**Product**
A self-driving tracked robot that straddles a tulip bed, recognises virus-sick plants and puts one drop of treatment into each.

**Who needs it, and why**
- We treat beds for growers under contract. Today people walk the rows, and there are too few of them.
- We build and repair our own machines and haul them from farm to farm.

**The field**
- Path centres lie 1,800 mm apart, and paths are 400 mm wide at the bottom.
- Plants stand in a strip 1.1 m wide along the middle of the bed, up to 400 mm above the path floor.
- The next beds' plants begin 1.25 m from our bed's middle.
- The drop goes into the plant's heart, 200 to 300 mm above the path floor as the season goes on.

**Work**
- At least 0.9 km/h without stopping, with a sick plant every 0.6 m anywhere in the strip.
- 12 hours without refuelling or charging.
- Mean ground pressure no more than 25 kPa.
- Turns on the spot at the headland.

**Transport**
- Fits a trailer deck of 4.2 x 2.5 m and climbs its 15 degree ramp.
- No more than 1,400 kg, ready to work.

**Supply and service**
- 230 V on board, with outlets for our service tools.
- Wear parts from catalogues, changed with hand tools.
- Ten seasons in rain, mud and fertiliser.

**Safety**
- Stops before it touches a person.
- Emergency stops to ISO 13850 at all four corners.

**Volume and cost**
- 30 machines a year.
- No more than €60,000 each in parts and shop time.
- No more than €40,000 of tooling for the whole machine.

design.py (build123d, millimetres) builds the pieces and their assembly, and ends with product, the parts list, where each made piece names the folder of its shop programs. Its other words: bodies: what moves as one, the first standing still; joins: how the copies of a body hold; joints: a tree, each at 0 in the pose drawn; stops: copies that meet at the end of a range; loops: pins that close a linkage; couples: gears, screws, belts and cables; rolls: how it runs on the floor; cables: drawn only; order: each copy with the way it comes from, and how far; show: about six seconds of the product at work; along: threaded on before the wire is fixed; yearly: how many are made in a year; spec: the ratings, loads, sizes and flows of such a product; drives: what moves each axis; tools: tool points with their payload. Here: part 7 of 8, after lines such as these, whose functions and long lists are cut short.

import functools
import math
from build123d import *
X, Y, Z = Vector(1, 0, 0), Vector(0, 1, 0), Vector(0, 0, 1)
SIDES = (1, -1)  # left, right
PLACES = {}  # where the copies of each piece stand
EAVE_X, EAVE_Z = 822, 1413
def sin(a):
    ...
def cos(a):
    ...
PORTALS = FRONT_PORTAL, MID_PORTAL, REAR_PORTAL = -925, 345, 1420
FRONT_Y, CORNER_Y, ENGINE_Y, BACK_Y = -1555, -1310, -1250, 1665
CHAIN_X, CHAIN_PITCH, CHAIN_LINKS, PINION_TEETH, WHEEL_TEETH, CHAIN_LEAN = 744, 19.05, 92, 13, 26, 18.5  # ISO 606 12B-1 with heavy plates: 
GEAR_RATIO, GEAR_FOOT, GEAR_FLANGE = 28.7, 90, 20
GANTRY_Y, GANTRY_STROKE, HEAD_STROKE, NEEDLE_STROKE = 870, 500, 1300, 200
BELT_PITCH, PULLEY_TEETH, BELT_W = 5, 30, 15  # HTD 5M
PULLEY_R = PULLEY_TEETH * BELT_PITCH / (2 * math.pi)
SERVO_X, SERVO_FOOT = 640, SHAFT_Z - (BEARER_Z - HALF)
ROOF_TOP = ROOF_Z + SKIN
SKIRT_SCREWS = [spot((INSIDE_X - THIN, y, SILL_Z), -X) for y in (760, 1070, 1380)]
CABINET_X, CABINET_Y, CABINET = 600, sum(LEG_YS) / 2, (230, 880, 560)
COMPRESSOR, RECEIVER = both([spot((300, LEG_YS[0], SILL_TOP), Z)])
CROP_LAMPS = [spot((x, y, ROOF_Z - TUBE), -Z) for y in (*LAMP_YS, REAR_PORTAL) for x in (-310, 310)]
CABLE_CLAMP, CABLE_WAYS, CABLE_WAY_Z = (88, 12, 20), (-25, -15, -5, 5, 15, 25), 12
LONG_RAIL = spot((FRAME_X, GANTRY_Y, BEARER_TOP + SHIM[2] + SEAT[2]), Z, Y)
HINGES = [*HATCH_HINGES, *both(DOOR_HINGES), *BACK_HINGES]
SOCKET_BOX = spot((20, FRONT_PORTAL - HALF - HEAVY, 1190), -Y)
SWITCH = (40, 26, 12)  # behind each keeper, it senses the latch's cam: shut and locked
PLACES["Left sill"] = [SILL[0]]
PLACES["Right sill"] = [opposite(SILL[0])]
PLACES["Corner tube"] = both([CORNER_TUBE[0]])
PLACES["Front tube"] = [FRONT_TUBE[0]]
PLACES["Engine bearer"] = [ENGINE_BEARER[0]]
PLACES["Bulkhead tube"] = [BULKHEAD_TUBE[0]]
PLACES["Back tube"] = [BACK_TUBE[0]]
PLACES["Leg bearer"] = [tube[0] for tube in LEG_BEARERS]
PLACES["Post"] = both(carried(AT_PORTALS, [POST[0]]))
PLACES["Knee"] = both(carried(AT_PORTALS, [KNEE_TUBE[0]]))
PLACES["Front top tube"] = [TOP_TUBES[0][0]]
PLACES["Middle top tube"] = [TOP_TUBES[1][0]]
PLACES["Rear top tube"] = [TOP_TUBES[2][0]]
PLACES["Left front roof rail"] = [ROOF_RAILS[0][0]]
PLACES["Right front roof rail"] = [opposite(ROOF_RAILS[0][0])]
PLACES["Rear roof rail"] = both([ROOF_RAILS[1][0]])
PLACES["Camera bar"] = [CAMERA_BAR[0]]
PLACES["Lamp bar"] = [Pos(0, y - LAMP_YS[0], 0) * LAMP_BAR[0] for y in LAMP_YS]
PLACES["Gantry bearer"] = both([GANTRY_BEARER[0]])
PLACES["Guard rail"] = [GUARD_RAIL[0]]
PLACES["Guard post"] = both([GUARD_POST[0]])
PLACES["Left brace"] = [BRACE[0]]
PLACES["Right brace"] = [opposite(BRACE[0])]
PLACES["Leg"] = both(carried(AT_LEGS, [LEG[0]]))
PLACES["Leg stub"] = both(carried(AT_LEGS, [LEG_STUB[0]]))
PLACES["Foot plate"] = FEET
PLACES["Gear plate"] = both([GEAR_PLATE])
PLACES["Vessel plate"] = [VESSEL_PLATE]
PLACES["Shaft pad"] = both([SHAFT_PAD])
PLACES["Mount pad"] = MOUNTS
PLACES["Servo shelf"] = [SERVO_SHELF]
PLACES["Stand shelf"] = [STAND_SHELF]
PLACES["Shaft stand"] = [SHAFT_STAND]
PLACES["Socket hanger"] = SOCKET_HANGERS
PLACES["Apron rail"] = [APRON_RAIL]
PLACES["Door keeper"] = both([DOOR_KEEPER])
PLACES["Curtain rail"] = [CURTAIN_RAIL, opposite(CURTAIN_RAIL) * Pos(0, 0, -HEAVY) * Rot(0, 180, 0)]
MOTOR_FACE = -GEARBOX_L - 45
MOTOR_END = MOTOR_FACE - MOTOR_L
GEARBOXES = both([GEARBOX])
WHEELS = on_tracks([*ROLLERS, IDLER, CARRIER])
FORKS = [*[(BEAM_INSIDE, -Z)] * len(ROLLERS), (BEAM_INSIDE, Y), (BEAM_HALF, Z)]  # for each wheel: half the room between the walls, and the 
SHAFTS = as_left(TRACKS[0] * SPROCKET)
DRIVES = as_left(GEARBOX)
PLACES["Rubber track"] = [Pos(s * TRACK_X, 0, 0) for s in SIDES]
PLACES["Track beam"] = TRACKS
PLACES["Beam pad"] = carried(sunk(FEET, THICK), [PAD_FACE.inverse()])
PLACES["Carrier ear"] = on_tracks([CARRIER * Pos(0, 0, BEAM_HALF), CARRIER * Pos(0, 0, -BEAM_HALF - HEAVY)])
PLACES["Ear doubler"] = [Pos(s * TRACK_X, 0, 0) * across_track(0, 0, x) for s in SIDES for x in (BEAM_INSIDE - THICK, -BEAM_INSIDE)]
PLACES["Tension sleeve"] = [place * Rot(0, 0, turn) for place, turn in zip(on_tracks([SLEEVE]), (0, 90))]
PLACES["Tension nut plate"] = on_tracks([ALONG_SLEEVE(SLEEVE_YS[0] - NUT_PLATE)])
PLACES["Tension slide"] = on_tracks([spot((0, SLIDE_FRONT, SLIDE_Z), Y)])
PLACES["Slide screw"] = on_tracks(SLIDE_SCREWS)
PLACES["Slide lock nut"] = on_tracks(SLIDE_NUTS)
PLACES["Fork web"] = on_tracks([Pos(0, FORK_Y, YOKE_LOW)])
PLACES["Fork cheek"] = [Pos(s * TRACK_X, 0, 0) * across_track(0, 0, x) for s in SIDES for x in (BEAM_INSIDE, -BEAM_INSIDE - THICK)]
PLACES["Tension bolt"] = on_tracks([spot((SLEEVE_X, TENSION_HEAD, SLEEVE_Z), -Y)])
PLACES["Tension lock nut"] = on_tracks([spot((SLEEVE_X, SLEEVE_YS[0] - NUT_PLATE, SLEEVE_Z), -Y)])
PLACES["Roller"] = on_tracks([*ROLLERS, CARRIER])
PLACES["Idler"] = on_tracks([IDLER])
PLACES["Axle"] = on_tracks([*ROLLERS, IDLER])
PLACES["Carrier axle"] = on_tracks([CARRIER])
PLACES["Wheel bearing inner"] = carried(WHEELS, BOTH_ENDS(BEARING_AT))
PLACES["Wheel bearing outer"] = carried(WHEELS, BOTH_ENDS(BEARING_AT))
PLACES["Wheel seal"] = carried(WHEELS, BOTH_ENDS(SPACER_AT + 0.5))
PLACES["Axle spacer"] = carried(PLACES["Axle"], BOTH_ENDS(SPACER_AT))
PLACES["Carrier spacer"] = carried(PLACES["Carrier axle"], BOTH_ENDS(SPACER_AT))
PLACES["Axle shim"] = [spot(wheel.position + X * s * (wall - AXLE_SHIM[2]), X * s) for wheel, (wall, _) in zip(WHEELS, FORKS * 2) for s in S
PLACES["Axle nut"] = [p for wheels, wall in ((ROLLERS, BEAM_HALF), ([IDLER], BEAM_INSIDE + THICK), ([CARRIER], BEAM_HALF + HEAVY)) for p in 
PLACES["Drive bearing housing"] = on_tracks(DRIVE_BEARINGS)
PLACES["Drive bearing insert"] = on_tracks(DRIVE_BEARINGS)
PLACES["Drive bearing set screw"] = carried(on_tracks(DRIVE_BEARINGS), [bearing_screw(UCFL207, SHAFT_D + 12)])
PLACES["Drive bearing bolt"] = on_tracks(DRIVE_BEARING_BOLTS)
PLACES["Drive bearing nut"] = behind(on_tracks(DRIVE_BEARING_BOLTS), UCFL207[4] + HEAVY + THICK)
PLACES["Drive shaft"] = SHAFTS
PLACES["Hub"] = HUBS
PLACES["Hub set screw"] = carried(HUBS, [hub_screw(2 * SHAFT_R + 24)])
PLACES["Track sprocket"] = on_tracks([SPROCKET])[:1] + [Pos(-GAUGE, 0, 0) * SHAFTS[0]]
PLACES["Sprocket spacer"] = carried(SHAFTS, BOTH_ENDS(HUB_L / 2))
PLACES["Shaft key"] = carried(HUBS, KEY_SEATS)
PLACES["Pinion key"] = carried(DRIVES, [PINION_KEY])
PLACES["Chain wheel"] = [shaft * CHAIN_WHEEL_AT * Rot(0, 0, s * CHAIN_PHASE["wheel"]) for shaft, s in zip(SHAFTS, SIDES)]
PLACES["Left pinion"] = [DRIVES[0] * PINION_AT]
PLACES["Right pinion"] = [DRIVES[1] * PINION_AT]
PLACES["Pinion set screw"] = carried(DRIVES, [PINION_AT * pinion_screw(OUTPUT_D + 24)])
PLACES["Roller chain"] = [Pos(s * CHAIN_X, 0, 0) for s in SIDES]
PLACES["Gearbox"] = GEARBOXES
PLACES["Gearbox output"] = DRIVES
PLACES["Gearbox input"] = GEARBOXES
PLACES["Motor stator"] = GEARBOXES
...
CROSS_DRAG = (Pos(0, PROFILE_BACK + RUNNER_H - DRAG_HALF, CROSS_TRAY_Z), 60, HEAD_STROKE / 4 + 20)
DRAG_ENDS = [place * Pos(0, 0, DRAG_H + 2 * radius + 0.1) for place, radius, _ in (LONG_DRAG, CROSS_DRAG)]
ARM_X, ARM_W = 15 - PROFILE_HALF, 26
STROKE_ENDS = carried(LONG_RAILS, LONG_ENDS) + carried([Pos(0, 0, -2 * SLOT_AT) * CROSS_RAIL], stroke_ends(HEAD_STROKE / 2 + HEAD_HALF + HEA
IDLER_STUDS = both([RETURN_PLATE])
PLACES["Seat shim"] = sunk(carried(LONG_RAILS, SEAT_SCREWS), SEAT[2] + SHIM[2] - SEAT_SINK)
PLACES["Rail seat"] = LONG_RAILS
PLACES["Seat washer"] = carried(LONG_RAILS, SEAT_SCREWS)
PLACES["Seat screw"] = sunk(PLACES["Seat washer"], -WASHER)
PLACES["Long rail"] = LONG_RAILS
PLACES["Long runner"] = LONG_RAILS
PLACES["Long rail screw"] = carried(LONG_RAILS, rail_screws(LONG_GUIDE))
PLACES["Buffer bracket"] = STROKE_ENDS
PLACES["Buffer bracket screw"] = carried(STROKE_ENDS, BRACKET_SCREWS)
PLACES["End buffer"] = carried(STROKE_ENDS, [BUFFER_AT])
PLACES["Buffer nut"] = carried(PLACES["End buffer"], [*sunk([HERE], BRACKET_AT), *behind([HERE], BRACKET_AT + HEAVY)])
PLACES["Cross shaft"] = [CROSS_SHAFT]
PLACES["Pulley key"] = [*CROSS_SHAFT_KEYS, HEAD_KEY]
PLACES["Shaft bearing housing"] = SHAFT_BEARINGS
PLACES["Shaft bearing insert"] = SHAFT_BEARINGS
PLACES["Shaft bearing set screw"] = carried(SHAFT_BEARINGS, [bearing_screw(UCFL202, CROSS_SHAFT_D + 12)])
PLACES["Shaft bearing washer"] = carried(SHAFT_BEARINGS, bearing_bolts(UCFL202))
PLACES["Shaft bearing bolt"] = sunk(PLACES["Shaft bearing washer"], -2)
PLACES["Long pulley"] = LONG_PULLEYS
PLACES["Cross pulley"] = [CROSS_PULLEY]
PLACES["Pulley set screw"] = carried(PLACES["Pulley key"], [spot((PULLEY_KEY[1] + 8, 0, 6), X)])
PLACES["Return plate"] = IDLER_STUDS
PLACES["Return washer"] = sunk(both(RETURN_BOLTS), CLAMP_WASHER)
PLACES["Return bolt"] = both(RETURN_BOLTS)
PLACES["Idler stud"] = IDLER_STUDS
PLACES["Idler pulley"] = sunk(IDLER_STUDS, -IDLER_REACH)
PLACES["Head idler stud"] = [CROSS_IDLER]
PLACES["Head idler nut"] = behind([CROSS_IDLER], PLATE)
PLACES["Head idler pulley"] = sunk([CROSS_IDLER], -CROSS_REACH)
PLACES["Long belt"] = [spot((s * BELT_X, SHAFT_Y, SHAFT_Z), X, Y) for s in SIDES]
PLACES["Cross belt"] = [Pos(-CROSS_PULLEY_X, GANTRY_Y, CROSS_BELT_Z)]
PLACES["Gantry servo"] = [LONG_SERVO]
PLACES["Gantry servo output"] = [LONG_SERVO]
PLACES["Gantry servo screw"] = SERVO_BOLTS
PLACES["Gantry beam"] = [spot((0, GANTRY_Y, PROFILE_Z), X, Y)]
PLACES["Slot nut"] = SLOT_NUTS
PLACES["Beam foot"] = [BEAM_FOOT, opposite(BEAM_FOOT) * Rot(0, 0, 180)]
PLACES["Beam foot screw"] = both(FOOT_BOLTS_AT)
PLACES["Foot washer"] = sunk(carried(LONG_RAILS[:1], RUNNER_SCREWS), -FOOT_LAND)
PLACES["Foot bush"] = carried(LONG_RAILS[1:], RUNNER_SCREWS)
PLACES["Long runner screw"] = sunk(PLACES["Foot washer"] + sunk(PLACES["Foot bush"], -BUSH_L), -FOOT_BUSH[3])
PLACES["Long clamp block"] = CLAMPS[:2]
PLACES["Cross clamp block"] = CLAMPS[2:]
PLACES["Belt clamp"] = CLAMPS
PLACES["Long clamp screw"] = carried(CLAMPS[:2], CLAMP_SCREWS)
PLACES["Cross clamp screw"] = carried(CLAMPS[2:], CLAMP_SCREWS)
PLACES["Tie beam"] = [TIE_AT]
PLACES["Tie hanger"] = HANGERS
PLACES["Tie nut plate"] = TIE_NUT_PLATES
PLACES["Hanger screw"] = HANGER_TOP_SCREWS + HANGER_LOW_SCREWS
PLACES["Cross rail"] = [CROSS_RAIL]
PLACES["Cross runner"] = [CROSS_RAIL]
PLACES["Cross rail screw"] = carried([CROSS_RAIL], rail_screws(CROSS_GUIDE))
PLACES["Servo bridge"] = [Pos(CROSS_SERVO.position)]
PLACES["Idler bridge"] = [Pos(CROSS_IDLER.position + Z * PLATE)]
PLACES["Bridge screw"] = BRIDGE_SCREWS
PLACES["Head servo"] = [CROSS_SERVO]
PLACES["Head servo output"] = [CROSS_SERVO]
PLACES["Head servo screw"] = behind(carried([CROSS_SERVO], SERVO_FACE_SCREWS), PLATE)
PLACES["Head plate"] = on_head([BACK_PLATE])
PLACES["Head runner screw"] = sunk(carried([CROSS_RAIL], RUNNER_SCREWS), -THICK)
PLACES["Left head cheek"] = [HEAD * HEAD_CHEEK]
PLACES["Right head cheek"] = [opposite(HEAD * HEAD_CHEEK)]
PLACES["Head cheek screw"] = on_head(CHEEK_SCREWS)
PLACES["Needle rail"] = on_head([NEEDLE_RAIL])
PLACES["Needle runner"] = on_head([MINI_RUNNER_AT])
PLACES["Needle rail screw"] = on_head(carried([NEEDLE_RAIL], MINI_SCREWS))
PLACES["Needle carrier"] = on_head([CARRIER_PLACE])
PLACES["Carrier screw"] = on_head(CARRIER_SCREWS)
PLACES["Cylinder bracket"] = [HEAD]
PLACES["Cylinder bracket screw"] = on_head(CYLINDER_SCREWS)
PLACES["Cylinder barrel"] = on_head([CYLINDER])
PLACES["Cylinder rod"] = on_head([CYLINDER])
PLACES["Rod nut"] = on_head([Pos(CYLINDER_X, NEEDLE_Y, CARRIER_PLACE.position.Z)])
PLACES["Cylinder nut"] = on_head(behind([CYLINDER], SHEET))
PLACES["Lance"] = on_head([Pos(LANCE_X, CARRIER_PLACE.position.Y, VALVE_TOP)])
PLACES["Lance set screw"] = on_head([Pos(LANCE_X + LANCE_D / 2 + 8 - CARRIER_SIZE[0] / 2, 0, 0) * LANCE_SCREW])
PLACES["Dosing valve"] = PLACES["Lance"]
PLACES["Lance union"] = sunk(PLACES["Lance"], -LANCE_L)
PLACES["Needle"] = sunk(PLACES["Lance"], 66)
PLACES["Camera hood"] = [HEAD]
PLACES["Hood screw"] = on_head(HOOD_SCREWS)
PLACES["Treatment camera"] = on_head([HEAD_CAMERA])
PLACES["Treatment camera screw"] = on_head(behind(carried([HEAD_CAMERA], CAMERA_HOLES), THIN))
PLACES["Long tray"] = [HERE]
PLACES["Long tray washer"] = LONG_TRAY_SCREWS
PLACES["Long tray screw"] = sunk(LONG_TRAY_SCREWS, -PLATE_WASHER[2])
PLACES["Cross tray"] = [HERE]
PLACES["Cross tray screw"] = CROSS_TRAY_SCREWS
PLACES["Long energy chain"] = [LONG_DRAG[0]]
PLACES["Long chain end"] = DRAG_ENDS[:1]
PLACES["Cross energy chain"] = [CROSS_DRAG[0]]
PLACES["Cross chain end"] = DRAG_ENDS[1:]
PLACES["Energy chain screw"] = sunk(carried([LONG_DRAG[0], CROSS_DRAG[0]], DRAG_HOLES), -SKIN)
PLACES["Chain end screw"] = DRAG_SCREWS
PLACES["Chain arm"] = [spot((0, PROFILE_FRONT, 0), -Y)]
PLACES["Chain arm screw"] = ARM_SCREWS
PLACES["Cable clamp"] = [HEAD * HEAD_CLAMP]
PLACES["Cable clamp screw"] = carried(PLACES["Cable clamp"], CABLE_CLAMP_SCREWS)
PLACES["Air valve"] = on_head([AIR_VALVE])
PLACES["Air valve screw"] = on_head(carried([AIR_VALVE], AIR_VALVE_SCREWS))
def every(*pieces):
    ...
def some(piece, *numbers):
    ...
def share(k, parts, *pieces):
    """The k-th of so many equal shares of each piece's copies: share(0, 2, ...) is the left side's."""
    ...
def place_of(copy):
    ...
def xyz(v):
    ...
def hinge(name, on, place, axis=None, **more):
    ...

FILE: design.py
def slide(name, on, place, axis, travel, **more):
    return {"name": name, "type": "slide", "on": on, "moves": name, "at": xyz(place.position), "axis": xyz(axis), "range": list(travel), **more}


# What is only set with a spanner (track, chain and belt tension, the lance's height) has no joint here
BODIES, JOINTS, COUPLES, LOOPS, ENDS, DRIVEN = {"frame": ["Left sill-1"]}, [], [], [], [], []

# ---- Tracks: motor, gearbox, chain, sprocket. 7.4 N m x 28.7 x 2 x 0.93; 1420 rpm give 0.28 m/s.
# The gearbox bears 400 N m: the motor puts 212 on it, 318 at its peak, and the brake 287.
MOTOR_TORQUE, MOTOR_RPM, DRIVE_EFFICIENCY = 7.4, 1420, 0.93
TRACK_RATIO = GEAR_RATIO * WHEEL_TEETH / PINION_TEETH
TRACK_TORQUE = round(MOTOR_TORQUE * TRACK_RATIO * DRIVE_EFFICIENCY)
for k, side in enumerate(("left", "right")):
    n, track, pinion, rotor = k + 1, f"{side} track", f"{side} pinion", f"{side} rotor"
    BODIES[track] = share(k, 2, "Drive shaft", "Hub", "Hub set screw", "Track sprocket", "Chain wheel", "Shaft key", "Sprocket spacer", "Drive bearing insert", "Drive bearing set screw")
    BODIES[pinion] = [*share(k, 2, "Gearbox output", "Pinion key", "Pinion set screw"), f"{side.title()} pinion-1"]
    BODIES[rotor] = share(k, 2, "Motor rotor", "Gearbox input")
    JOINTS += [hinge(track, "frame", SHAFTS[k], X), hinge(pinion, "frame", DRIVES[k], X), hinge(rotor, "frame", DRIVES[k], X)]
    COUPLES += [{"follows": pinion, "drive": track, "between": [f"{side.title()} pinion-1", f"Chain wheel-{n}"], "belt": f"Roller chain-{n}"},
                {"follows": rotor, "drive": pinion, "ratio": GEAR_RATIO, "between": [f"Gearbox input-{n}", f"Gearbox output-{n}"], "unit": True}]
    DRIVEN.append({"joint": track, "by": [f"Motor stator-{n}", f"Motor rotor-{n}"], "rated": TRACK_TORQUE, "peak": round(1.5 * TRACK_TORQUE), "speed": round(6 * MOTOR_RPM / TRACK_RATIO), "brake": True})
    rollers = share(k, 2, "Roller")
    for j, wheel in enumerate([*rollers[:-1], f"Idler-{n}", rollers[-1]]):
        name = f"{side} wheel {j + 1}"
        BODIES[name] = [wheel, *share(6 * k + j, len(WHEELS), "Wheel bearing outer", "Wheel seal")]
        JOINTS.append(hinge(name, "frame", place_of(wheel), X))
        COUPLES.append({"follows": name, "drive": track, "between": [wheel, f"Track sprocket-{n}"], "belt": f"Rubber track-{n}"})

# ---- Gantry: 1.27 N m x 5 x 0.9 on pulleys of 150 mm a turn, 3000 rpm; the needle's cylinder works at 6 bar.
SERVO_TORQUE, SERVO_RPM, SERVO_RATIO, AIR_BAR = 1.27, 3000, 5, 6
BELT_FORCE, BELT_SPEED = round(SERVO_TORQUE * SERVO_RATIO * 0.9 / PULLEY_R * 1000), SERVO_RPM / SERVO_RATIO / 60 * PULLEY_TEETH * BELT_PITCH
PULLEY_TURN = 360 / (PULLEY_TEETH * BELT_PITCH)  # degrees a millimetre
NEEDLE_FORCE = round(AIR_BAR / 10 * math.pi * (10 ** 2 - 4 ** 2))
BODIES["gantry"] = [*every("Long runner", "Gantry beam", "Slot nut", "Beam foot", "Beam foot screw", "Long runner screw", "Long clamp block", "Long clamp screw", "Tie beam", "Tie nut plate", "Tie hanger", "Hanger screw", "Cross rail",
                           "Cross rail screw", "Servo bridge", "Idler bridge", "Bridge screw", "Head servo", "Head servo screw", "Cross belt", "Head idler stud", "Head idler nut", "Foot washer", "Foot bush",
                           "Chain arm", "Chain arm screw", "Long chain end", "Cross tray", "Cross tray screw", "Cross energy chain"), *some("Belt clamp", 1, 2),
                    *share(2, 3, "Buffer bracket", "Buffer bracket screw", "End buffer", "Buffer nut"), *share(0, 2, "Chain end screw"), *share(1, 2, "Energy chain screw")]
BODIES["head"] = [*every("Cross runner", "Head plate", "Head runner screw", "Left head cheek", "Right head cheek", "Head cheek screw", "Needle rail", "Needle rail screw", "Cylinder bracket", "Cylinder bracket screw", "Cylinder barrel",
                         "Cylinder nut", "Camera hood", "Hood screw", "Treatment camera", "Treatment camera screw", "Air valve", "Air valve screw", "Cross clamp block", "Cross clamp screw", "Cable clamp", "Cable clamp screw",
                         "Cross chain end"), "Belt clamp-3", *share(1, 2, "Chain end screw")]
BODIES["needle"] = every("Needle runner", "Needle carrier", "Carrier screw", "Cylinder rod", "Rod nut", "Lance", "Lance union", "Lance set screw", "Dosing valve", "Needle")
BODIES["cross shaft"] = [*every("Cross shaft", "Shaft bearing insert", "Shaft bearing set screw", "Long pulley", "Gantry servo output"), *some("Pulley set screw", 1, 2, 3), *some("Pulley key", 1, 2, 3)]
BODIES["head pulley"] = [*every("Cross pulley", "Head servo output"), "Pulley set screw-4", "Pulley key-4"]
BODIES.update({name: [pulley] for name, pulley in zip(("left return", "right return", "head return"), every("Idler pulley", "Head idler pulley"))})
JOINTS += [slide("gantry", "frame", LONG_RAIL, Y, (-GANTRY_STROKE / 2, GANTRY_STROKE / 2)), slide("head", "gantry", CROSS_RAIL, X, (-HEAD_STROKE / 2, HEAD_STROKE / 2)),
           slide("needle", "head", HEAD * MINI_RUNNER_AT, -Z, (0, NEEDLE_STROKE)), hinge("cross shaft", "frame", LONG_SERVO), hinge("head pulley", "gantry", CROSS_PULLEY),
           hinge("left return", "frame", IDLER_STUDS[0], X), hinge("right return", "frame", IDLER_STUDS[1], X), hinge("head return", "gantry", CROSS_IDLER, Z)]
COUPLES += [{"follows": "cross shaft", "drive": "gantry", "ratio": -PULLEY_TURN, "between": ["Long pulley-1", "Belt clamp-1"], "belt": "Long belt-1"},
            {"follows": "left return", "drive": "cross shaft", "between": ["Idler pulley-1", "Long pulley-1"], "belt": "Long belt-1"},
            {"follows": "right return", "drive": "cross shaft", "between": ["Idler pulley-2", "Long pulley-2"], "belt": "Long belt-2"},
            {"follows": "head pulley", "drive": "head", "ratio": -PULLEY_TURN, "between": ["Cross pulley-1", "Belt clamp-3"], "belt": "Cross belt-1"},
            {"follows": "head return", "drive": "head pulley", "between": ["Head idler pulley-1", "Cross pulley-1"], "belt": "Cross belt-1"}]
ENDS += [{"joint": "gantry", "at": s * GANTRY_STROKE / 2, "between": ["Beam foot-1", f"End buffer-{k + 1}"]} for k, s in enumerate(SIDES)]
ENDS += [{"joint": "head", "at": s * HEAD_STROKE / 2, "between": [every("Left head cheek", "Right head cheek")[k], f"End buffer-{k + 5}"]} for k, s in enumerate(SIDES)]
ENDS += [{"joint": "needle", "at": at, "between": ["Cylinder rod-1", "Cylinder barrel-1"]} for at in (0, NEEDLE_STROKE)]
DRIVEN += [{"joint": "gantry", "by": ["Gantry servo-1", "Gantry servo output-1"], "rated": BELT_FORCE, "peak": 3 * BELT_FORCE, "speed": BELT_SPEED},
           {"joint": "head", "by": ["Head servo-1", "Head servo output-1"], "rated": BELT_FORCE, "peak": 3 * BELT_FORCE, "speed": BELT_SPEED},
           {"joint": "needle", "by": ["Cylinder barrel-1", "Cylinder rod-1"], "rated": NEEDLE_FORCE, "peak": NEEDLE_FORCE, "speed": 800}]

# ---- Hatch and doors: each lies shut by its weight, and a quarter-turn latch locks it; two gas struts hold it open with 1.3 times its weight or more.
STRUT_PARTS = list(zip(every("Hatch strut tube", "Door strut tube"), every("Hatch strut rod", "Door strut rod")))
DOORS = {"hatch": (every("Hatch", "Hatch rib", "Hatch foam", "Hatch seal"), (0, 1), "Hatch keeper-1"), "left door": (["Left door-1", *share(0, 2, "Door rib")], (2, 3), "Door keeper-1"),
         "right door": (["Right door-1", *share(1, 2, "Door rib")], (4, 5), "Door keeper-2"), "back door": (every("Back door", "Back door rib", "Start button", "Key switch", "Start button nut"), (6, 7), "Back keeper-1")}
OPEN = {}
for k, (door, (panel, struts, keeper)) in enumerate(DOORS.items()):
    latch, sonars = f"{door} latch", [len(FORMED_SONARS) + 2 * k - j for j in (1, 0) if k in (1, 2)]
    OPEN[door] = opening(HINGES[2 * k], STRUTS[struts[0]])
    BODIES[door] = [*panel, *share(k, 4, "Hinge free leaf", "Leaf screw", "Leaf nut", "Latch dish", "Latch screw", "Latch nut"), *some("Ultrasonic sensor", *sonars), *some("Sensor nut", *sonars),
                    *(f"Strut pin-{2 * j + 2}" for j in struts)]
    BODIES[latch] = [f"Latch handle-{k + 1}"]
    JOINTS += [hinge(door, "frame", HINGES[2 * k], -Plane(HINGES[2 * k]).x_dir, range=[0, OPEN[door]], after={latch: 90}, holds_by=list(STRUT_PARTS[struts[0]])),
               hinge(latch, door, LATCHES[k], range=[0, 90], holds_by=[f"Latch handle-{k + 1}", f"Latch dish-{k + 1}"])]
    ENDS += [{"joint": door, "at": 0, "between": [f"Latch dish-{k + 1}", keeper]}, {"joint": door, "at": OPEN[door], "between": list(STRUT_PARTS[struts[0]])}]
    for j in struts:
        (fixed, moving), rod_body, tube_body = STRUTS[j], f"strut rod {j + 1}", f"strut tube {j + 1}"
        BODIES[tube_body], BODIES[rod_body] = ([name] for name in STRUT_PARTS[j])
        out_to = round(STRUT_OPEN - (fixed.position - moving.position).length, 1)
        near_end, far_end = (tube_body, rod_body) if k else (rod_body, tube_body)
        JOINTS += [hinge(near_end, "frame", fixed), slide(far_end, near_end, FRAME_ENDS[j], Plane(FRAME_ENDS[j]).z_dir, (round(out_to - STRUT_STROKE, 1), out_to))]
        LOOPS.append({"between": [far_end, door], "at": xyz(moving.position), "axis": xyz(Plane(moving).z_dir)})


def joined(how, first, second):
    """Pairs in turn; a list of one meets them all."""
    first, second = first * (len(second) if len(first) == 1 else 1), second * (len(first) if len(second) == 1 else 1)
    return [[a, b, how] for a, b in zip(first, second, strict=True)]


def twice(copies):
    return [name for name in copies for _ in SIDES]


SILLS, FRONT_ROOF_RAILS, CHEEKS, REAR_COVERS = (every(f"Left {piece}", f"Right {piece}") for piece in ("sill", "front roof rail", "cheek", "rear cover"))
BRACES, TOPS = every("Left brace", "Right brace"), every("Front top tube", "Middle top tube", "Rear top tube")
WELDS = [(every("Front tube"), every("Corner tube", "Guard post", "Vessel plate")), (every("Corner tube"), SILLS), (every("Post"), every("Knee")), (every("Knee"), TOPS * 2),
         *(([sill], [*every("Engine bearer", "Bulkhead tube", "Back tube", "Leg bearer"), *share(k, 2, "Post", "Door keeper")]) for k, sill in enumerate(SILLS)),
         *(([rail], [*TOPS[:2], *every("Camera bar", "Lamp bar"), *share(k, 3, "Door strut tab")]) for k, rail in enumerate(FRONT_ROOF_RAILS)),
         *(([rail], TOPS[1:]) for rail in every("Rear roof rail")), (twice(every("Gantry bearer")), some("Post", 2, 3, 5, 6)),
         (every("Guard rail"), every("Guard post") + BRACES), (BRACES, some("Post", 1, 4)), (every("Leg"), every("Leg bearer") * 2), (every("Leg"), every("Leg stub")), (every("Leg stub"), every("Foot plate")),
         (every("Engine bearer"), every("Gear plate", "Vessel plate", "Curtain rail")), (every("Bulkhead tube"), every("Gear plate", "Curtain rail")), (every("Gantry bearer"), every("Shaft pad")), (every("Front tube", "Engine bearer") * 2, every("Mount pad")),
         (every("Gantry bearer"), every("Servo shelf", "Stand shelf")), (every("Stand shelf"), every("Shaft stand")), (TOPS[:1], every("Socket hanger", "Hatch strut tab")), (TOPS[2:], share(2, 3, "Door strut tab")), (every("Back tube"), every("Apron rail", "Back keeper")),
         *(([beam], share(k, 2, "Beam pad", "Ear doubler", "Carrier ear", "Tension sleeve")) for k, beam in enumerate(every("Track beam"))),
         (every("Tension sleeve"), every("Tension nut plate")), (every("Tension slide"), every("Fork web")), (twice(every("Fork web")), every("Fork cheek")),
         (every("Tank shell"), every("Tank front", "Tank back", "Tank cradle", "Vent socket")), (every("Tank front"), every("Tank neck", "Fuel tap")),
         (every("Bumper band"), every("Bumper shelf", "Bumper ledge")), (every("Hatch rib", "Door rib", "Back door rib"), twice(every("Hatch", "Left door", "Right door", "Back door"))),
         (some("Hub", 1, 3, 2, 4), every("Track sprocket", "Chain wheel"))]
BONDS = [(every("Nose cap"), CHEEKS + every("Cap bracket", "Hatch keeper", "Seam strip")), (twice(CHEEKS) * 2, every("Cheek bracket", "Seam strip")), (twice(REAR_COVERS) * 2, every("Front cover bracket", "Rear cover bracket")),
         (every("Hatch", "Hatch", "Bulkhead"), every("Hatch foam", "Hatch seal", "Bulkhead foam")),
         (twice(every("Roof seal")), every("Front roof", "Middle roof", "Middle roof", "Rear roof")), (twice(every("Eave seal")), every("Front roof", "Middle roof") * 2),
         (every("Bumper pad"), every("Bumper band"))]
WHEEL_COPIES = [copy for name, copies_ in BODIES.items() if " wheel " in name for copy in copies_[:1]]
JOINS = [*(pair for a, b in WELDS for pair in joined("weld", a, b)), *(pair for a, b in BONDS for pair in joined("glue", a, b)),
         *joined("press", every("Wheel bearing outer", "Wheel seal"), twice(WHEEL_COPIES) * 2), *joined("snap", every("Bulkhead grommet", "Roof grommet"), every("Bulkhead", "Bulkhead", "Front roof")),
         *joined("clamp", every("Exhaust hose", "Exhaust sleeve", "Battery fuse"), every("Silencer", "Exhaust hose", "Battery")),
         *joined("crimp", every("Dosing valve", "Lance union"), every("Lance"))]  # compression fittings, whose nuts swage a ferrule on


def step(copies, *moves):
    """The copies go in as one; the moves lead from their place outward."""
    return [{"put": copies, "path": [xyz(move) for move in moves]} if moves else {"put": copies}]


def put(copies, *moves, back=30):
    """One copy after another, by moves given for the left side, or from so far back along its own z."""
    steps = []
    for copy in copies:
        right = copy.startswith("Right") or place_of(copy).position.X < -1 and not copy.startswith("Left")
        steps += step([copy], *([(-m.X if right else m.X, m.Y, m.Z) for m in moves] or [out(copy) * back]))
    return steps


def each(pieces, *moves, back=30):
    return put(every(*pieces.split(", ")), *moves, back=back)


def group(name, first, steps, *moves):
    """Built on the bench, starting from the first copies, and put in as one."""
    return [{"group": name, "steps": [*step(first), *steps]}, *step([f"@{name}"], *moves)]


def wound(copies, how="wound"):
    """A chain is closed with its link, a belt in its clamp, and a track is levered on with the idler run back"""
    return [{"put": [copy], "in_place": how} for copy in copies]


def out(copy):
    return Plane(place_of(copy)).z_dir


def units(parts, *moves, back=80):
    """Bought units of several pieces, each in one step."""
    return [s for copies in zip(*map(every, parts.split(", "))) for s in step(list(copies), *(moves or [out(copies[0]) * back]))]


UP, DOWN, FORE, AFT, OUT, IN = (way * 80 for way in (Z, -Z, -Y, Y, X, -X))


def track_steps(k):
    side, own, outward = ("Left", "Right")[k], lambda *pieces: share(k, 2, *pieces), X * SIDES[k]
    steps = [*put(own("Beam pad"), IN), *put(own("Ear doubler"), -Y * 300), *put(own("Carrier ear", "Tension sleeve"), UP), *put(own("Tension nut plate"), FORE),
             *group(f"fork {k + 1}", own("Fork web"), [*put(own("Tension slide"), FORE), *put(own("Fork cheek"), AFT)], Y * 560), *group(f"tension bolt {k + 1}", own("Tension bolt"), put(own("Tension lock nut"), Y * 100), -Y * 100)]
    steps += [s for screw, nut in zip(own("Slide screw"), own("Slide lock nut")) for s in group(screw.lower(), [screw], put([nut], back=-40), out(screw) * 60)]
    axles, spacers, seals, hubs, keys = own("Axle", "Carrier axle"), own("Axle spacer", "Carrier spacer"), own("Wheel seal"), own("Hub"), own("Shaft key")
    keyed = lambda pair: [s for key in pair for s in step([key], Plane(place_of(key)).x_dir * 15)]
    for j, (axle, (_, way)) in enumerate(zip(axles, FORKS)):
        n = len(axles) * k + j
        rings = units("Wheel bearing inner, Wheel bearing outer")[2 * n:2 * n + 2]
        steps += group(f"wheel {n + 1}", [WHEEL_COPIES[n]], [*step([axle], outward * 170), *rings, *put(seals[2 * j:2 * j + 2] + spacers[2 * j:2 * j + 2] + share(n, len(WHEELS), "Axle shim"), back=55)], way * 150)
    steps += [*put([nut for nut in every("Axle nut") if place_of(nut).position.X * SIDES[k] > 0]), *group(f"sprocket {k + 1}", hubs[:1], put(own("Track sprocket"), OUT), -Y * 220),
              *group(f"shaft {k + 1}", own("Drive shaft"), keyed(keys[:2]), -outward * 220), *put(own("Sprocket spacer"), back=180),
              *units("Drive bearing housing, Drive bearing insert", back=130)[2 * k:2 * k + 2], *put(own("Drive bearing bolt"), back=55), *put(own("Drive bearing set screw"), back=15),
              *(s for nut in own("Drive bearing nut") for s in step([nut], out(nut) * 21, Z * 200)),
              *keyed(keys[2:]), *group(f"chain wheel {k + 1}", hubs[1:], put(own("Chain wheel"), OUT), -outward * 80), *put(own("Hub set screw"), back=40), *wound(own("Rubber track"))]
    return group(f"{side.lower()} undercarriage", own("Track beam"), steps, outward * 400)


def gearmotor_steps(k):
    own = lambda *pieces: share(k, 2, *pieces)
    steps = [*step(own("Motor stator", "Motor rotor", "Motor brake", "Motor encoder", "Motor cowl"), IN * SIDES[k]), *put(own("Motor bolt")),
             *put(own("Pinion key"), AFT), *put([f"{('Left', 'Right')[k]} pinion-1"], OUT), *put(own("Pinion set screw"))]
    return group(f"gearmotor {k + 1}", own("Gearbox", "Gearbox output", "Gearbox input"), steps, UP, IN * SIDES[k], Z * 280, -Y * 180, Z * 500)

def cabinet_steps(k):
    own, outward = lambda *pieces: share(k, 2, *pieces), X * SIDES[k]
    devices = [f"{name}-1" for name in DEVICES if DEVICES[name][0] == k]
    steps = [*put([("Power plate-1", "Control plate-1")[k], *own("Mounting plate screw"), *devices], back=230), *put([s for s in every("Device screw") if out(s).dot(outward) > 0], back=230),
             *(each("Standoff, Dosing board, Board screw", back=230) if k else [])]
    return [*group(f"cabinet {k + 1}", own("Cabinet", "Cabinet fan", "Cabinet outlet", "Cabinet entry"), steps, Z * 110, outward * 400), *put(own("Cabinet washer"), Z * 30, X * 300), *put(own("Cabinet bolt"), Z * 20, X * 300), *put(own("Cabinet lid"), X * 8, Z * 110, X * 200), *put(own("Cabinet lid screw"))]


def door_steps(k, door):
    panel, struts, _ = DOORS[door]
    mine, latch = lambda *pieces: [name for name in every(*pieces) if name in BODIES[door]], Plane(LATCHES[k])
    steps = [s for copy in panel[1:] for s in step([copy], latch.z_dir * (60 if copy in every("Start button", "Key switch") else -60))]
    steps += [*units("Hinge fixed leaf, Hinge free leaf", UP)[2 * k:2 * k + 2], *step(mine("Latch dish") + [f"Latch handle-{k + 1}"], latch.z_dir * 30, latch.y_dir * 30, latch.z_dir * 100),
              *put(mine("Leaf screw", "Leaf nut", "Latch screw", "Latch nut", "Ultrasonic sensor", "Sensor nut"), back=60)]
    for j in struts:
        steps += [*step(list(STRUT_PARTS[j]), out(f"Strut pin-{2 * j + 2}") * 30), *put([f"Strut pin-{2 * j + 2}"])]
    steps = group(door, panel[:1], steps, latch.y_dir * 15, latch.z_dir * 100, *([] if k else [FORE]), latch.z_dir * 300)
    for pin in (f"Strut pin-{2 * j + 1}" for j in struts):  # the frame's pins come up from below
        x = place_of(pin).position.X
        way = {"hatch": [X * (435 - x), -Y * 60], "back door": [out(pin) * 30]}.get(door, [out(pin) * 60, X * (math.copysign(620, x) - x)])
        steps += step([pin], *way, -Z * 1100)
    return steps


def buffer_steps(*ends):
    steps = []
    for k in ends:
        own = lambda *pieces: share(k, len(STROKE_ENDS), *pieces)
        front, rear = own("Buffer nut")
        steps += [*put(own("Buffer bracket", "Buffer bracket screw")), *put(own("End buffer"), back=-70), *put([front], back=40), *put([rear], back=65)]
    return steps


def tray_steps(k, name, way, fixings):
    """A tray goes in with its energy chain on it."""
    chain = step(every(f"{name} energy chain", f"{name} chain end"), UP)
    return [*group(f"{name.lower()} tray", [f"{name} tray-1"], [*chain, *put(share(k, 2, "Energy chain screw"))], way), *each(fixings)]


def fittings(inside):
    """The sensors and stop buttons of the fixed panels, with their nuts."""
    return put([name for name in every("Ultrasonic sensor", "Sensor nut", "Stop button", "Stop button nut") if not any(name in body for body in BODIES.values()) and inside(place_of(name).position)], back=60)


FRAME_STEPS = [*step(["Bulkhead tube-1"]), *each("Left sill, Right sill, Engine bearer, Leg bearer, Back tube, Corner tube, Front tube, Gear plate, Vessel plate, Mount pad, Post, Knee, Gantry bearer, Guard post", UP),
               *each("Front top tube, Middle top tube, Rear top tube, Left front roof rail, Right front roof rail, Rear roof rail, Camera bar, Lamp bar", UP), *each("Guard rail", FORE), *put(BRACES, Z * 150),
               *each("Leg, Leg stub, Foot plate, Servo shelf, Stand shelf, Apron rail, Curtain rail, Hatch strut tab, Door strut tab", DOWN), *each("Shaft pad, Socket hanger, Door keeper"), *each("Shaft stand", UP), *each("Back keeper", FORE), *put(every("Door switch")[1:] + every("Door switch screw")[2:]),
               *each("Trunking, Trunking screw", back=50), *group("bulkhead", ["Bulkhead-1"], each("Bulkhead foam", FORE), Y * 40, -Z * 900), *each("Bulkhead washer, Bulkhead screw, Bulkhead grommet, Bay fan, Bay louvre, Bay fan screw")]
RUNNING_STEPS = [*track_steps(0), *track_steps(1), *each("Foot plate washer, Foot bolt", IN * 3, DOWN * 3), *each("Gear stud, Gear stud nut, Gear lower nut", Z * 110), *gearmotor_steps(0), *gearmotor_steps(1), *each("Gear upper nut", back=40), *wound(every("Roller chain"))]
BAY_STEPS = [*group("tank", ["Tank shell-1"], [*each("Tank cradle, Tank back", Y * 420), *each("Tank front, Fuel tap", FORE), *each("Vent socket"), *units("Tank neck, Tank cap"), *each("Tank vent", back=90)], -Y * 420, Z * 450), *each("Tank bolt"),
             *group("exhaust", ["Heat duct-1"], [*each("Silencer", DOWN), *each("Silencer bolt")], Z * 11, -X * 250, Z * 300), *each("Duct washer, Duct bolt, Earth lug, Earth bolt", back=15), *each("Rubber mount"),
             *units("Engine, Valve covers, Alternator", Z * 200, -Y * 90, Z * 400), *each("Generator nut, Exhaust bolt", back=24),
             *group("vessel", ["Liquid vessel-1"], each("Vessel seal, Filter seal, Vessel lid, Vessel lid screw, Vessel lid nut, Filler seal, Filler cap", back=35), Z * 600), *each("Vessel screw, Vessel lever, Lever screw, Battery tray, Battery stud"), *each("Tray nut", back=190), *each("Battery, Battery bar, Battery nut, Battery fuse"),
             *units("Socket box, Sockets", back=40), *each("Socket box screw")]
CONTROL_STEPS = [*each("Compressor, Air receiver, Compressor screw"), *cabinet_steps(0), *cabinet_steps(1), *each("Camera bracket, Camera bracket screw, Detection camera, Camera screw, Crop lamp, Crop lamp screw")]
SHAFT_STEPS = [*put(["Pulley key-3"], AFT), *units("Gantry servo, Gantry servo output", X * 250), *units("Shaft bearing housing, Shaft bearing insert", back=-150)[2:],
               *put(some("Pulley key", 1, 2), AFT), *each("Long pulley", OUT), *put(some("Pulley set screw", 1, 2, 3)), *units("Shaft bearing housing, Shaft bearing insert", back=-50)[:2], *each("Shaft bearing set screw")]
SLOT_NUT_STEPS = [s for copy in sorted(every("Slot nut"), key=lambda c: place_of(c).position.X) for s in step([copy], X * (PROFILE_HALF + 20 - place_of(copy).position.X))]
BEAM_STEPS = [*SLOT_NUT_STEPS, *each("Beam foot, Beam foot screw", DOWN), *units("Cross rail, Cross runner"), *each("Cross rail screw"), *buffer_steps(4, 5),
              *group("head drive", ["Servo bridge-1"], [*units("Head servo, Head servo output"), *each("Head servo screw"), *put(["Pulley key-4"], OUT), *each("Cross pulley", DOWN), *put(["Pulley set screw-4"])], UP),
              *group("head return", ["Idler bridge-1"], [*units("Head idler stud, Head idler pulley"), *each("Head idler nut")], UP), *each("Bridge screw"), *wound(["Cross belt-1"])]
NEEDLE_STEPS = [*units("Cylinder barrel, Cylinder rod"), *each("Cylinder nut, Rod nut, Needle carrier", -Z * 260), *each("Carrier screw", AFT), *each("Lance, Dosing valve, Needle", -Z * 220),
                *each("Lance set screw, Lance union")]
HEAD_STEPS = [*each("Head plate, Head runner screw"), *each("Cross clamp block", UP), *put(["Belt clamp-3"], back=12), *each("Cross clamp screw", back=65),
              *tray_steps(1, "Cross", -Y * 150, "Cross tray screw"), *put(share(1, 2, "Chain end screw")), *units("Needle rail, Needle runner"), *each("Needle rail screw"),
              *each("Cylinder bracket, Cylinder bracket screw", AFT), *NEEDLE_STEPS, *each("Air valve, Air valve screw", AFT), *each("Left head cheek, Right head cheek", OUT),
              *each("Head cheek screw"), *group("hood", ["Camera hood-1"], each("Treatment camera, Treatment camera screw"), Y * 150), *each("Hood screw"), *each("Cable clamp, Cable clamp screw", back=40)]
LONG_RAIL_STEPS = [{**s, "aside": {runner: xyz(Y * math.copysign(100, GANTRY_Y - place_of(s["put"][0]).position.Y))}}  # the carriage is pushed out of the way
                   for k, runner in enumerate(every("Long runner")) for s in put(share(k, 2, "Long rail screw"))]
GANTRY_STEPS = [*group("cross shaft", ["Cross shaft-1"], SHAFT_STEPS, UP), *each("Shaft bearing washer, Shaft bearing bolt", -X * 27, Z * 200), *each("Gantry servo screw, Return plate, Return washer, Return bolt"), *units("Idler stud, Idler pulley", back=30), *wound(every("Long belt")),
                *each("Seat shim, Rail seat, Seat washer, Seat screw"), *units("Long rail, Long runner"), *LONG_RAIL_STEPS, *buffer_steps(0, 1, 2, 3),
                *group("gantry", ["Gantry beam-1"], BEAM_STEPS, Z * 60, X * 1900), *each("Foot washer, Foot bush, Long runner screw", back=20),
                *tray_steps(0, "Long", X * 100, "Long tray washer, Long tray screw"), *each("Chain arm, Chain arm screw"), *put(share(0, 2, "Chain end screw")),
                *each("Long clamp block", AFT), *put(some("Belt clamp", 1, 2), back=15), *each("Long clamp screw, Tie hanger"), *group("tie beam", ["Tie beam-1"], each("Tie nut plate", X * 110), AFT),
                *each("Hanger screw"), *HEAD_STEPS]
NOSE_STEPS = [*put(CHEEKS, AFT), *each("Cap bracket", AFT), *each("Cheek bracket", IN), *each("Seam strip", back=-20), *each("Hatch keeper", DOWN), *put(["Door switch-1", *some("Door switch screw", 1, 2)]), *fittings(lambda p: p.Y < 0), *each("Light strip, Light screw, Light nut, Exhaust plate, Exhaust plate screw, Exhaust plate nut")]
COVER_STEPS = [s for k, cover in enumerate(REAR_COVERS) for s in group(f"rear cover {k + 1}", [cover], [*put(share(k, 2, "Front cover bracket", "Rear cover bracket"), IN), *fittings(lambda p: p.Y > 0 and p.X * SIDES[k] > EAVE_X)], X * 350 * SIDES[k])]
SKIRT_STEPS = [s for k, skirt in enumerate(every("Left skirt", "Right skirt"))
               for s in group(f"skirt {k + 1}", [f"Skirt hanger-{k + 1}"], put([skirt, *share(k, 2, "Skirt washer", "Skirt screw", "Skirt nut")]), IN / 2 * SIDES[k], -Z * 500)]
SKIN_STEPS = [*each("Front curtain, Rear curtain", -Z * 150), *each("Curtain washer, Curtain screw"), *SKIRT_STEPS, *put(every("Guard screw")[:2 * len(SKIRT_SCREWS)]),
              *group("nose", ["Nose cap-1"], NOSE_STEPS, -Y * 900), *put(some("Nose bolt", 1, 2), Z * 260, -X * 200, Y * 150, Z * 400), *put(every("Nose bolt")[2:], -Y * 20, -X * 300, Z * 750), *wound(every("Exhaust hose", "Exhaust sleeve"), "threaded"),
              *group("bumper", ["Bumper band-1"], each("Bumper shelf, Bumper ledge", AFT), -Y * 300), *each("Bumper bolt"), *each("Bumper pad", FORE),
              *group("rear bumper", ["Rear bumper-1"], fittings(lambda p: p.Y > BACK_Y and abs(p.X) < EAVE_X), UP), *each("Rear bumper bolt"), *COVER_STEPS, *each("Cover bolt", Y * 20, -X * 130, Z * 800),
              *each("Front roof, Middle roof, Rear roof, Roof washer, Roof screw, Roof grommet, Roof seal, Satellite aerial"), *each("Eave seal", DOWN / 4, OUT), *units("Modem, Modem aerial"), *each("Aerial screw, Hinge packer"), *each("Aerial nut", -Z * 110, Y * 200),
              *(s for k, door in enumerate(DOORS) for s in door_steps(k, door)), *each("Hinge screw"),
              *each("Bay floor", Y * 120, -Z * 500), *each("Bay floor washer, Bay floor screw"), *each("Left crop guard, Right crop guard", IN / 2, -Z * 500), *each("Guard washer"), *put(every("Guard screw")[2 * len(SKIRT_SCREWS):])]
ORDER = [*FRAME_STEPS, *RUNNING_STEPS, *BAY_STEPS, *CONTROL_STEPS, *GANTRY_STEPS, *SKIN_STEPS]


# ================================================================ Cables and hoses
# 230 V, 35 A (8 kVA), from the alternator by the socket box to the main breaker (32 A, 30 mA). Six branches: the power supply (4 A on 10), compressor and bay fan (2 A on 10),
#   and behind the safety contactor two inverters (6.4 A each, 9.6 at peak, on 16; 4 x 1.5 mm2 to each track motor) and two servo drives (3 A each on 10, one hybrid cable to each servo).
#   That is 25 A with all at rated load, and 31 A with both tracks at their peak; a servo's peak of 9 A lasts 0.1 s.
#   Each inverter and servo drive burns what its motor gives back, on a ramp or at a stop, in a resistor of its own.
#   The trunk, from the alternator to the contactor and the branch breakers, is 3 x 6 mm2 (40 A); branches on 16 A are 3 x 2.5 mm2, and those on 10 A are 3 x 1.5.
#   Every 230 V cable has an earth core; alternator and breaker each have a lead to the frame's earth bolt.
# 24 V, 31 A, from the power supply by the fuse block (2 x 6 mm2): brakes and dosing board through the safety relay's contacts (4 A), crop lamps (9 A), running lights, two fans, sensor hub (1 A),
#   and by the buffer supply, which bridges 10 minutes, computer (9 A), network switch (2.5 A) and receiver.
#   Each inverter switches its motor's brake (24 V, 1 A) and reads its encoder. The switch feeds four cameras and the router over Ethernet.
#   The dosing board switches the air valve and the dosing valve, and reads the reed switches. Its bus plug carries no supply, so the valves have power only through the safety relay.
#   The sensor hub has a CAN port of its own for the computer, for the dosing board and for each of the six strings of ultrasonic sensors, which it feeds.
#   The safety relay reads, in two channels each: the loop of four stop buttons, the bumper pad, the four door switches and the sensor hub's output.
#   Any of them drops the tracks' torque, the brakes and the dosing board's supply at once; the servos brake for 0.2 s, and then lose torque as the contactor opens.
#   The ultrasonic sensors guard a person, the tracks' lanes included: the hub stops the robot 600 short, and it runs on 42 at most. The bumper pad only backs them up.
#   A stop button also opens the relay's engine contact, which shuts the fuel and earths the ignition. Only the start button sets the relay again.
# 12 V, from the battery, which the engine's coil charges with 16 A: by the fuse of 125 A the starter, and by that of 15 A (2 x 2.5 mm2) the engine controller.
#   With the key on, the controller feeds the battery converter, and this the safety relay, its inputs and the contactor's coil (24 V, 1 A), whether the engine runs or not.
#   To start, from cold or after a stop: key on, stop buttons out, press the start button, which closes the engine contact, and turn the key to crank.
#   The engine contact heeds only the stop buttons. Once the generator is up and the sensor hub is clear, a second press frees the drives.
# Air, 6 bar: compressor, receiver, air valve, cylinder; and by the vessel's regulator onto the liquid, which it drives to the dosing valve.
# Cable ties along the frame and the entries' sealing inserts are left off
CABLES = []
FRONT_WAY, REAR_WAY, LOFT_Z, LANE = -1000, 215, 1295, 14
BOARD_TERMINALS = {"supply": -55, "bus": -28, "reeds": 0, "air": 28, "dose": 52}  # along the board's upper edge
TERMINAL_Y = 30
EARTH = "#8fbf26 rubber"
MAINS, TRUNK_Z = {32: 14, 16: 10, 10: 8}, WAY_Z - 25  # a cable's diameter by its breaker; the trunk's own lane in the cabinet


def cable(d, *corners, finish="black rubber"):
    """Straight runs with rounded corners. A corner is a point on the frame, or (body, point); between two bodies it hangs free."""
    corners = [c if isinstance(c, tuple) and isinstance(c[0], str) else ("frame", c) for c in corners]
    bodies, points = [body for body, _ in corners], [Vector(p) for _, p in corners]
    through = []
    for k, (a, b) in enumerate(zip(points, points[1:])):
        way, cut = (b - a).normalized(), min(5 * d, (b - a).length / 2 - 1)
        if bodies[k] == bodies[k + 1]:
            starts, ends = k == 0 or bodies[k - 1] != bodies[k], k + 2 == len(points) or bodies[k + 2] != bodies[k]
            through += [[bodies[k], xyz(p), xyz(way)] for p in (a + way * cut * (not starts), b - way * cut * (not ends))]
    CABLES.append({"d": d, "finish": finish, "through": through})


def at(place, x=0, y=0, z=0):
    return (place * Pos(x, y, z)).position


def lead(place, z, length=40):
    """From a part's back, straight inward."""
    return [at(place, z=z), at(place, z=z - length)]


def lane(side, k, *ys):
    return [Vector(side * WAY_X + LANE * (k % 4 - 1.5), y, WAY_Z + LANE * (k // 4 - 1.5)) for y in ys]


def riser(side, k):
    """Up through a cabinet's top."""
    return [Vector(side * WAY_X + LANE * (k % 4 - 1.5), CABINET_Y + side * RISER_AT + LANE * (k // 4 - 1.5), z) for z in (WAY_Z, LOFT_Z + 3 * (k - 8))]


def terminal(name, along=0, z=WAY_Z):
    """From a device's terminal row to the free lane between the two rows of devices."""
    _, (_, y), (_, height, depth), *_ = DEVICES[name]
    start = at(device_place(name), along, math.copysign(height / 2 - 22, -y), depth - 6)
    return [start, Vector(start.X, start.Y, z)]


def board_terminal(name):
    start = at(BOARD, BOARD_TERMINALS[name], TERMINAL_Y, BOARD_SIZE[2])
    return [start, start - X * 60, Vector(start.X - 60, start.Y, WAY_Z)]


def forward(side, k):
    return lane(side, k, -690, FRONT_WAY)


def rearward(side, k):
    return lane(side, k, 110, REAR_WAY)


def across(k):
    """From the left cabinet to the right one, along the lamp bar."""
    left, right = riser(1, k), riser(-1, k)
    return [*left, (left[1].X - 90, -420 - 8 * k, left[1].Z), (right[1].X + 90, -420 - 8 * k, left[1].Z), *right[::-1]]


DRAG_WAYS, HEAD_LOOP = (-23, -16, -9, -2, 5, 12, 21), 62  # the loops on the head stay 25 short of the servo at the stroke's end


def in_chain(drag, k, fixed, moving, past=90):
    """In at an energy chain's fixed end, round its loop, and out at its moving end."""
    place, radius, straight = drag
    point = lambda x, z: at(place, x, DRAG_WAYS[k], DRAG_H / 2 + z)
    loop = [point(-straight - radius * sin(a), radius - radius * cos(a)) for a in range(0, 181, 30)]
    return [*((fixed, p) for p in (point(90, 0), *loop, point(30 - straight, 2 * radius))), *((moving, point(x, 2 * radius)) for x in (-DRAG_END, past))]


def to_gantry(k, x):
    """Through the long chain, down its arm, and along the cross tray as far as x."""
    start, y, z = at(LONG_DRAG[0], 0, DRAG_WAYS[k], DRAG_H / 2), PROFILE_FRONT + 8 + 9 * (k % 4), CROSS_TRAY_Z + 6 + 9 * (k // 4)
    tray = [(ARM_X + 50, PROFILE_FRONT - 70, start.Z + 90 - 7 * k), (-CROSS_TRAY_HALF - 70, y, z + 25), (-CROSS_TRAY_HALF + 20, y, z), (x, y, z)]
    return [(start.X, MID_PORTAL + 130, start.Z + 110), (start.X, MID_PORTAL + 230, start.Z), *in_chain(LONG_DRAG, k, "frame", "gantry"), *(("gantry", p) for p in tray)]


def to_head(k, place):
    """Through both chains and the k-th way of the clamp on the head, and down to a place there."""
    clamp = [at(HEAD * HEAD_CLAMP, CABLE_WAYS[k], y, CABLE_WAY_Z) for y in (-50, 45)]
    return [*to_gantry(k, 150), *in_chain(CROSS_DRAG, k, "gantry", "head", HEAD_LOOP), *(("head", p) for p in (at(DRAG_ENDS[1], HEAD_LOOP, DRAG_WAYS[k] - 30, 45), *clamp, place + Z * 25, place))]


def coil(centre, radius, turns, drop):
    return [("head", centre + Vector(radius * cos(a), radius * sin(a), -drop * a / (360 * turns))) for a in range(0, 360 * turns + 1, 60)]


on_the_head = lambda x, y, z: (HEAD * Pos(x, y, z)).position
mirror_x = lambda side, *points: [(side * x, y, z) for x, y, z in points]

# ---- 230 V
cable(MAINS[32], (260, CRANK_Y, CRANK_Z + 125), (260, CRANK_Y, 1150), at(SOCKET_BOX, 5, 45, 350), at(SOCKET_BOX, 5, 45, 230))
cable(MAINS[32], at(SOCKET_BOX, 120, 0, 55), (520, -1010, 1190), (640, -1130, 1060), *forward(1, 15)[::-1], *terminal("Breaker", -24)[::-1])
cable(MAINS[32], *terminal("Breaker", 8, TRUNK_Z), *terminal("Contactor", -12, TRUNK_Z)[::-1])
cable(MAINS[32], *terminal("Breaker", 24, TRUNK_Z - 15), *terminal("Branch breakers", -28, TRUNK_Z - 15)[::-1])
cable(MAINS[32], *terminal("Contactor", 6, TRUNK_Z), *terminal("Branch breakers", -43, TRUNK_Z)[::-1])
cable(MAINS[10], *terminal("Branch breakers", -17), *terminal("Power supply", 90)[::-1])
cable(MAINS[10], *terminal("Branch breakers", -1), *riser(1, 0), (520, -640, 1270), (420, -690, 1000), at(COMPRESSOR, 60, 0, 220), at(COMPRESSOR, 60, 0, 150))
cable(MAINS[10], *terminal("Branch breakers", -9), *lane(1, 11, -690, -790), at(BAY_FAN, 0, 210, 110), at(BAY_FAN, 0, 210, 50), at(BAY_FAN, 0, BAY_FAN_D / 2 + 5, 50))
cable(5, *terminal("Breaker", -8), *forward(1, 12), (690, -1150, 990), (420, ENGINE_Y + 10, 900), at(EARTH_LUGS[0], 55, 0, 3), at(EARTH_LUGS[0], 22, 0, 3), finish=EARTH)
cable(5, (260, CRANK_Y + 35, CRANK_Z + 115), (260, ENGINE_Y - 10, CRANK_Z + 115), at(EARTH_LUGS[1], 45, 0, 3), at(EARTH_LUGS[1], 22, 0, 3), finish=EARTH)
for k, name in enumerate(("Left inverter", "Right inverter", "Gantry servo drive", "Head servo drive")):
    cable(MAINS[16 if "inverter" in name else 10], *terminal("Branch breakers", 12 * k + 9), *terminal(name, -15)[::-1])
    cable(4, *terminal("Safety relay", 4 * k - 10), *terminal(name, 8)[::-1])  # safe torque off, and the brakes' supply
    cable(5, *terminal(name, 18), *across(k + 1), *terminal("Computer", 30 * k - 120)[::-1], finish="#6a3fa0 rubber")  # field bus
for k, (side, name) in enumerate(zip(SIDES, ("Left inverter", "Right inverter"))):
    motor, y = GEARBOXES[k], -1050 - 25 * k
    cable(11, *terminal(name, -40), *forward(1, 4 + 4 * k), (640, y, 990), (side * 345, y, 990 - 15 * k), at(motor, 0, 195 - 15 * k, MOTOR_FACE - 135), at(motor, 0, 135, MOTOR_FACE - 135))
    for j, (x, z) in enumerate(((50, MOTOR_END - 55), (0, MOTOR_END - 90))):  # brake, encoder
        end = at(motor, x, 0, MOTOR_END - 150)
        cable(5, *terminal(name, 40 * j), *forward(1, 2 * k + j), (660, -1030, 945), (end.X, -1030, 945), end, at(motor, x, 0, z))
cable(10, *terminal("Gantry servo drive"), *rearward(1, 0), (SERVO_X, REAR_WAY + 40, 930), at(LONG_SERVO, -150, 90), at(LONG_SERVO, -150, 30))
cable(10, *terminal("Head servo drive"), *riser(1, 5), (640, 300, LOFT_Z + 40), (-620, 300, LOFT_Z + 40), *to_gantry(6, CROSS_TRAY_HALF),
      *(("gantry", at(CROSS_SERVO, *p)) for p in ((-110, -45, 20), (-60, -110, 20), (0, -110, 100), (0, -30, 100))))  # low, and in front of all that the head sweeps

# ---- 24 V and data
cable(12, *terminal("Power supply", -90), *terminal("Fuse block", 38)[::-1])
cable(5, *terminal("Fuse block", -38), *terminal("Safety relay", 15)[::-1])
for k, panel in enumerate(PANELS):
    fan = lead(panel * CABINET_FAN * Pos(FAN_CUT / 2 - 3, 0), -FAN_DEPTH, 25)
    cable(4, *terminal("Fuse block", 4 * k - 32), *(across(10) if k else []), (fan[1].X, fan[1].Y, WAY_Z), *fan[::-1])
cable(4, *terminal("Safety relay", -15), *terminal("Contactor", 22)[::-1])
cable(6, *terminal("Safety relay", 8), *across(6), *board_terminal("supply")[::-1])
for k, name in enumerate(("Buffer supply", "Sensor hub")):
    cable(7, *terminal("Fuse block", 8 * k - 20), *across(7 + k), *terminal(name, 55)[::-1])
for k, name in enumerate(("Computer", "Network switch", "Satellite receiver")):
    cable(7, *terminal("Buffer supply", 20 * k - 40), *terminal(name, 55)[::-1])
cable(6, *terminal("Computer", 100), *terminal("Network switch", 40)[::-1])
cable(5, *terminal("Computer", 120), *terminal("Satellite receiver", 30)[::-1])
cable(5, *terminal("Computer", -140), *terminal("Sensor hub", 40)[::-1])
cable(5, *terminal("Sensor hub", 25), *board_terminal("bus")[::-1])
for k, (left, right) in enumerate(zip(CROP_LAMPS[1::2], CROP_LAMPS[::2])):
    feed = [(690, 200, 1335), (690, 1250, 1335)] if left.position.Y > 0 else [(600, left.position.Y - 80, LOFT_Z)]
    cable(6, *terminal("Fuse block", 8 * k + 6), *riser(1, 11 + k), *feed, at(left, 0, 80, 20), at(left, 0, 24, 20))
    cable(6, at(left, -245, 0, 20), at(right, 245, 0, 20))
for k, seat in enumerate(CAMERA_SEATS):
    start = at(seat, 0, 25, 22)
    cable(6, *terminal("Network switch", 15 * k - 60), *riser(-1, 10 + k), (-620, -380, LOFT_Z), (start.X, -380, start.Z + 22), start + Z * 22, start)
ROOF_RUN = [(x, y, ROOF_TOP + 6) for x, y in ((660, -720), (300, -420), (380, 200), (MODEM.position.X, 560))]
cable(6, *terminal("Network switch"), *riser(-1, 13), (-620, -640, 1335), (580, -720, 1335), at(ROOF_ENTRY, z=-75), at(ROOF_ENTRY, z=35), at(ROOF_ENTRY, -15, 55, 35), *ROOF_RUN, at(MODEM, 0, -90, 20), at(MODEM, 0, -50, 20))
for k, aerial in enumerate(SATELLITE_AERIALS):
    cable(5, *terminal("Satellite receiver", -25 * k), *riser(-1, 14 + k), (-600, aerial.position.Y, LOFT_Z), at(aerial, z=-110), at(aerial))
cable(6, *terminal("Network switch", 20), *riser(-1, 0), (-620, 250, LOFT_Z), *to_head(1, at(HEAD * HEAD_CAMERA, 0, 25, 22)))
cable(5, *board_terminal("air"), *rearward(-1, 12), (-620, 270, LOFT_Z), *to_head(3, at(HEAD * AIR_VALVE, 70, 0, 14)))
cable(4, *board_terminal("reeds"), *rearward(-1, 13), (-610, 280, LOFT_Z), *to_head(0, at(HEAD * CYLINDER, z=PISTON_TOP + 22)))
cable(4, *board_terminal("dose"), *rearward(-1, 14), (-600, 290, LOFT_Z), *to_head(4, on_the_head(38, 70, 1130)), *coil(on_the_head(LANCE_X, 80, 930), 12, 6, 40),
      ("needle", on_the_head(LANCE_X, 70, 830)), ("needle", on_the_head(LANCE_X, 70, VALVE_TOP - 30)), ("needle", on_the_head(LANCE_X, NEEDLE_Y + 10, VALVE_TOP - 30)))
NOSE_RUN = [(750, -1070, 985), (830, -1300, 900)]
cable(5, *terminal("Fuse block", 30), *forward(1, 6), *NOSE_RUN, (760, -1540, 930), *lead(STRIPS[0], 0, 60)[::-1])
cable(5, *lead(STRIPS[0], 0, 45), (300, -1710, 1030), (-300, -1710, 1030), *lead(STRIPS[1], 0, 45)[::-1])

# ---- The stop loop
REAR_RUN = [(780, 260, 960), (925, 290, 920), (935, 1250, 920)]
front_stops, rear_stops = (lead(STOPS[k], -52, 25) for k in (0, 2)), (lead(STOPS[k], -52) for k in (1, 3))
for k, (side, front, rear) in enumerate(zip(SIDES, front_stops, rear_stops)):
    relay = [*terminal("Safety relay", -6 * k), *(across(5) if k else [])]
    cable(5, *relay, *forward(side, 7), *mirror_x(side, *NOSE_RUN, (810, -1440, 760)), *front[::-1], finish="yellow rubber")
    cable(5, *relay, *rearward(side, 7), *mirror_x(side, *REAR_RUN, (930, 1520, 900)), *rear[::-1], finish="yellow rubber")
for k, (d, start, switch) in enumerate(((4, terminal("Safety relay", 12), START), (6, terminal("Engine controller", 28), KEY_SWITCH))):
    x, y = switch.position.X, 1505 - 10 * k  # it hangs slack along the hinge, and twists as the door opens
    cable(d, *start, *riser(1, 14 + k), *((a + 10 * k, b, 1335) for a, b in ((725, 200), (725, 1330), (660, 1390), (660, 1455))), (660 + 10 * k, 1470, 1295),
          *(("back door", p) for p in ((x + 55, y, 1358), (x, y, 1358), (x, 1560, 1280), *lead(switch, -52)[::-1])))
cable(5, *terminal("Safety relay", -18), *across(9), *terminal("Sensor hub", 70)[::-1], finish="yellow rubber")

SWITCH_LEADS = [[at(switch, 0, 0, SWITCH[2] + z) for z in (0, 20)] for switch in PLACES["Door switch"]]
TAIL_RUN = [*REAR_RUN, (930, 1520, 900), (800, 1590, 740)]
cable(4, *terminal("Safety relay", -12), *forward(1, 14), *NOSE_RUN, (740, -1560, 1010), (300, -1620, 1090), *SWITCH_LEADS[0][::-1], finish="yellow rubber")
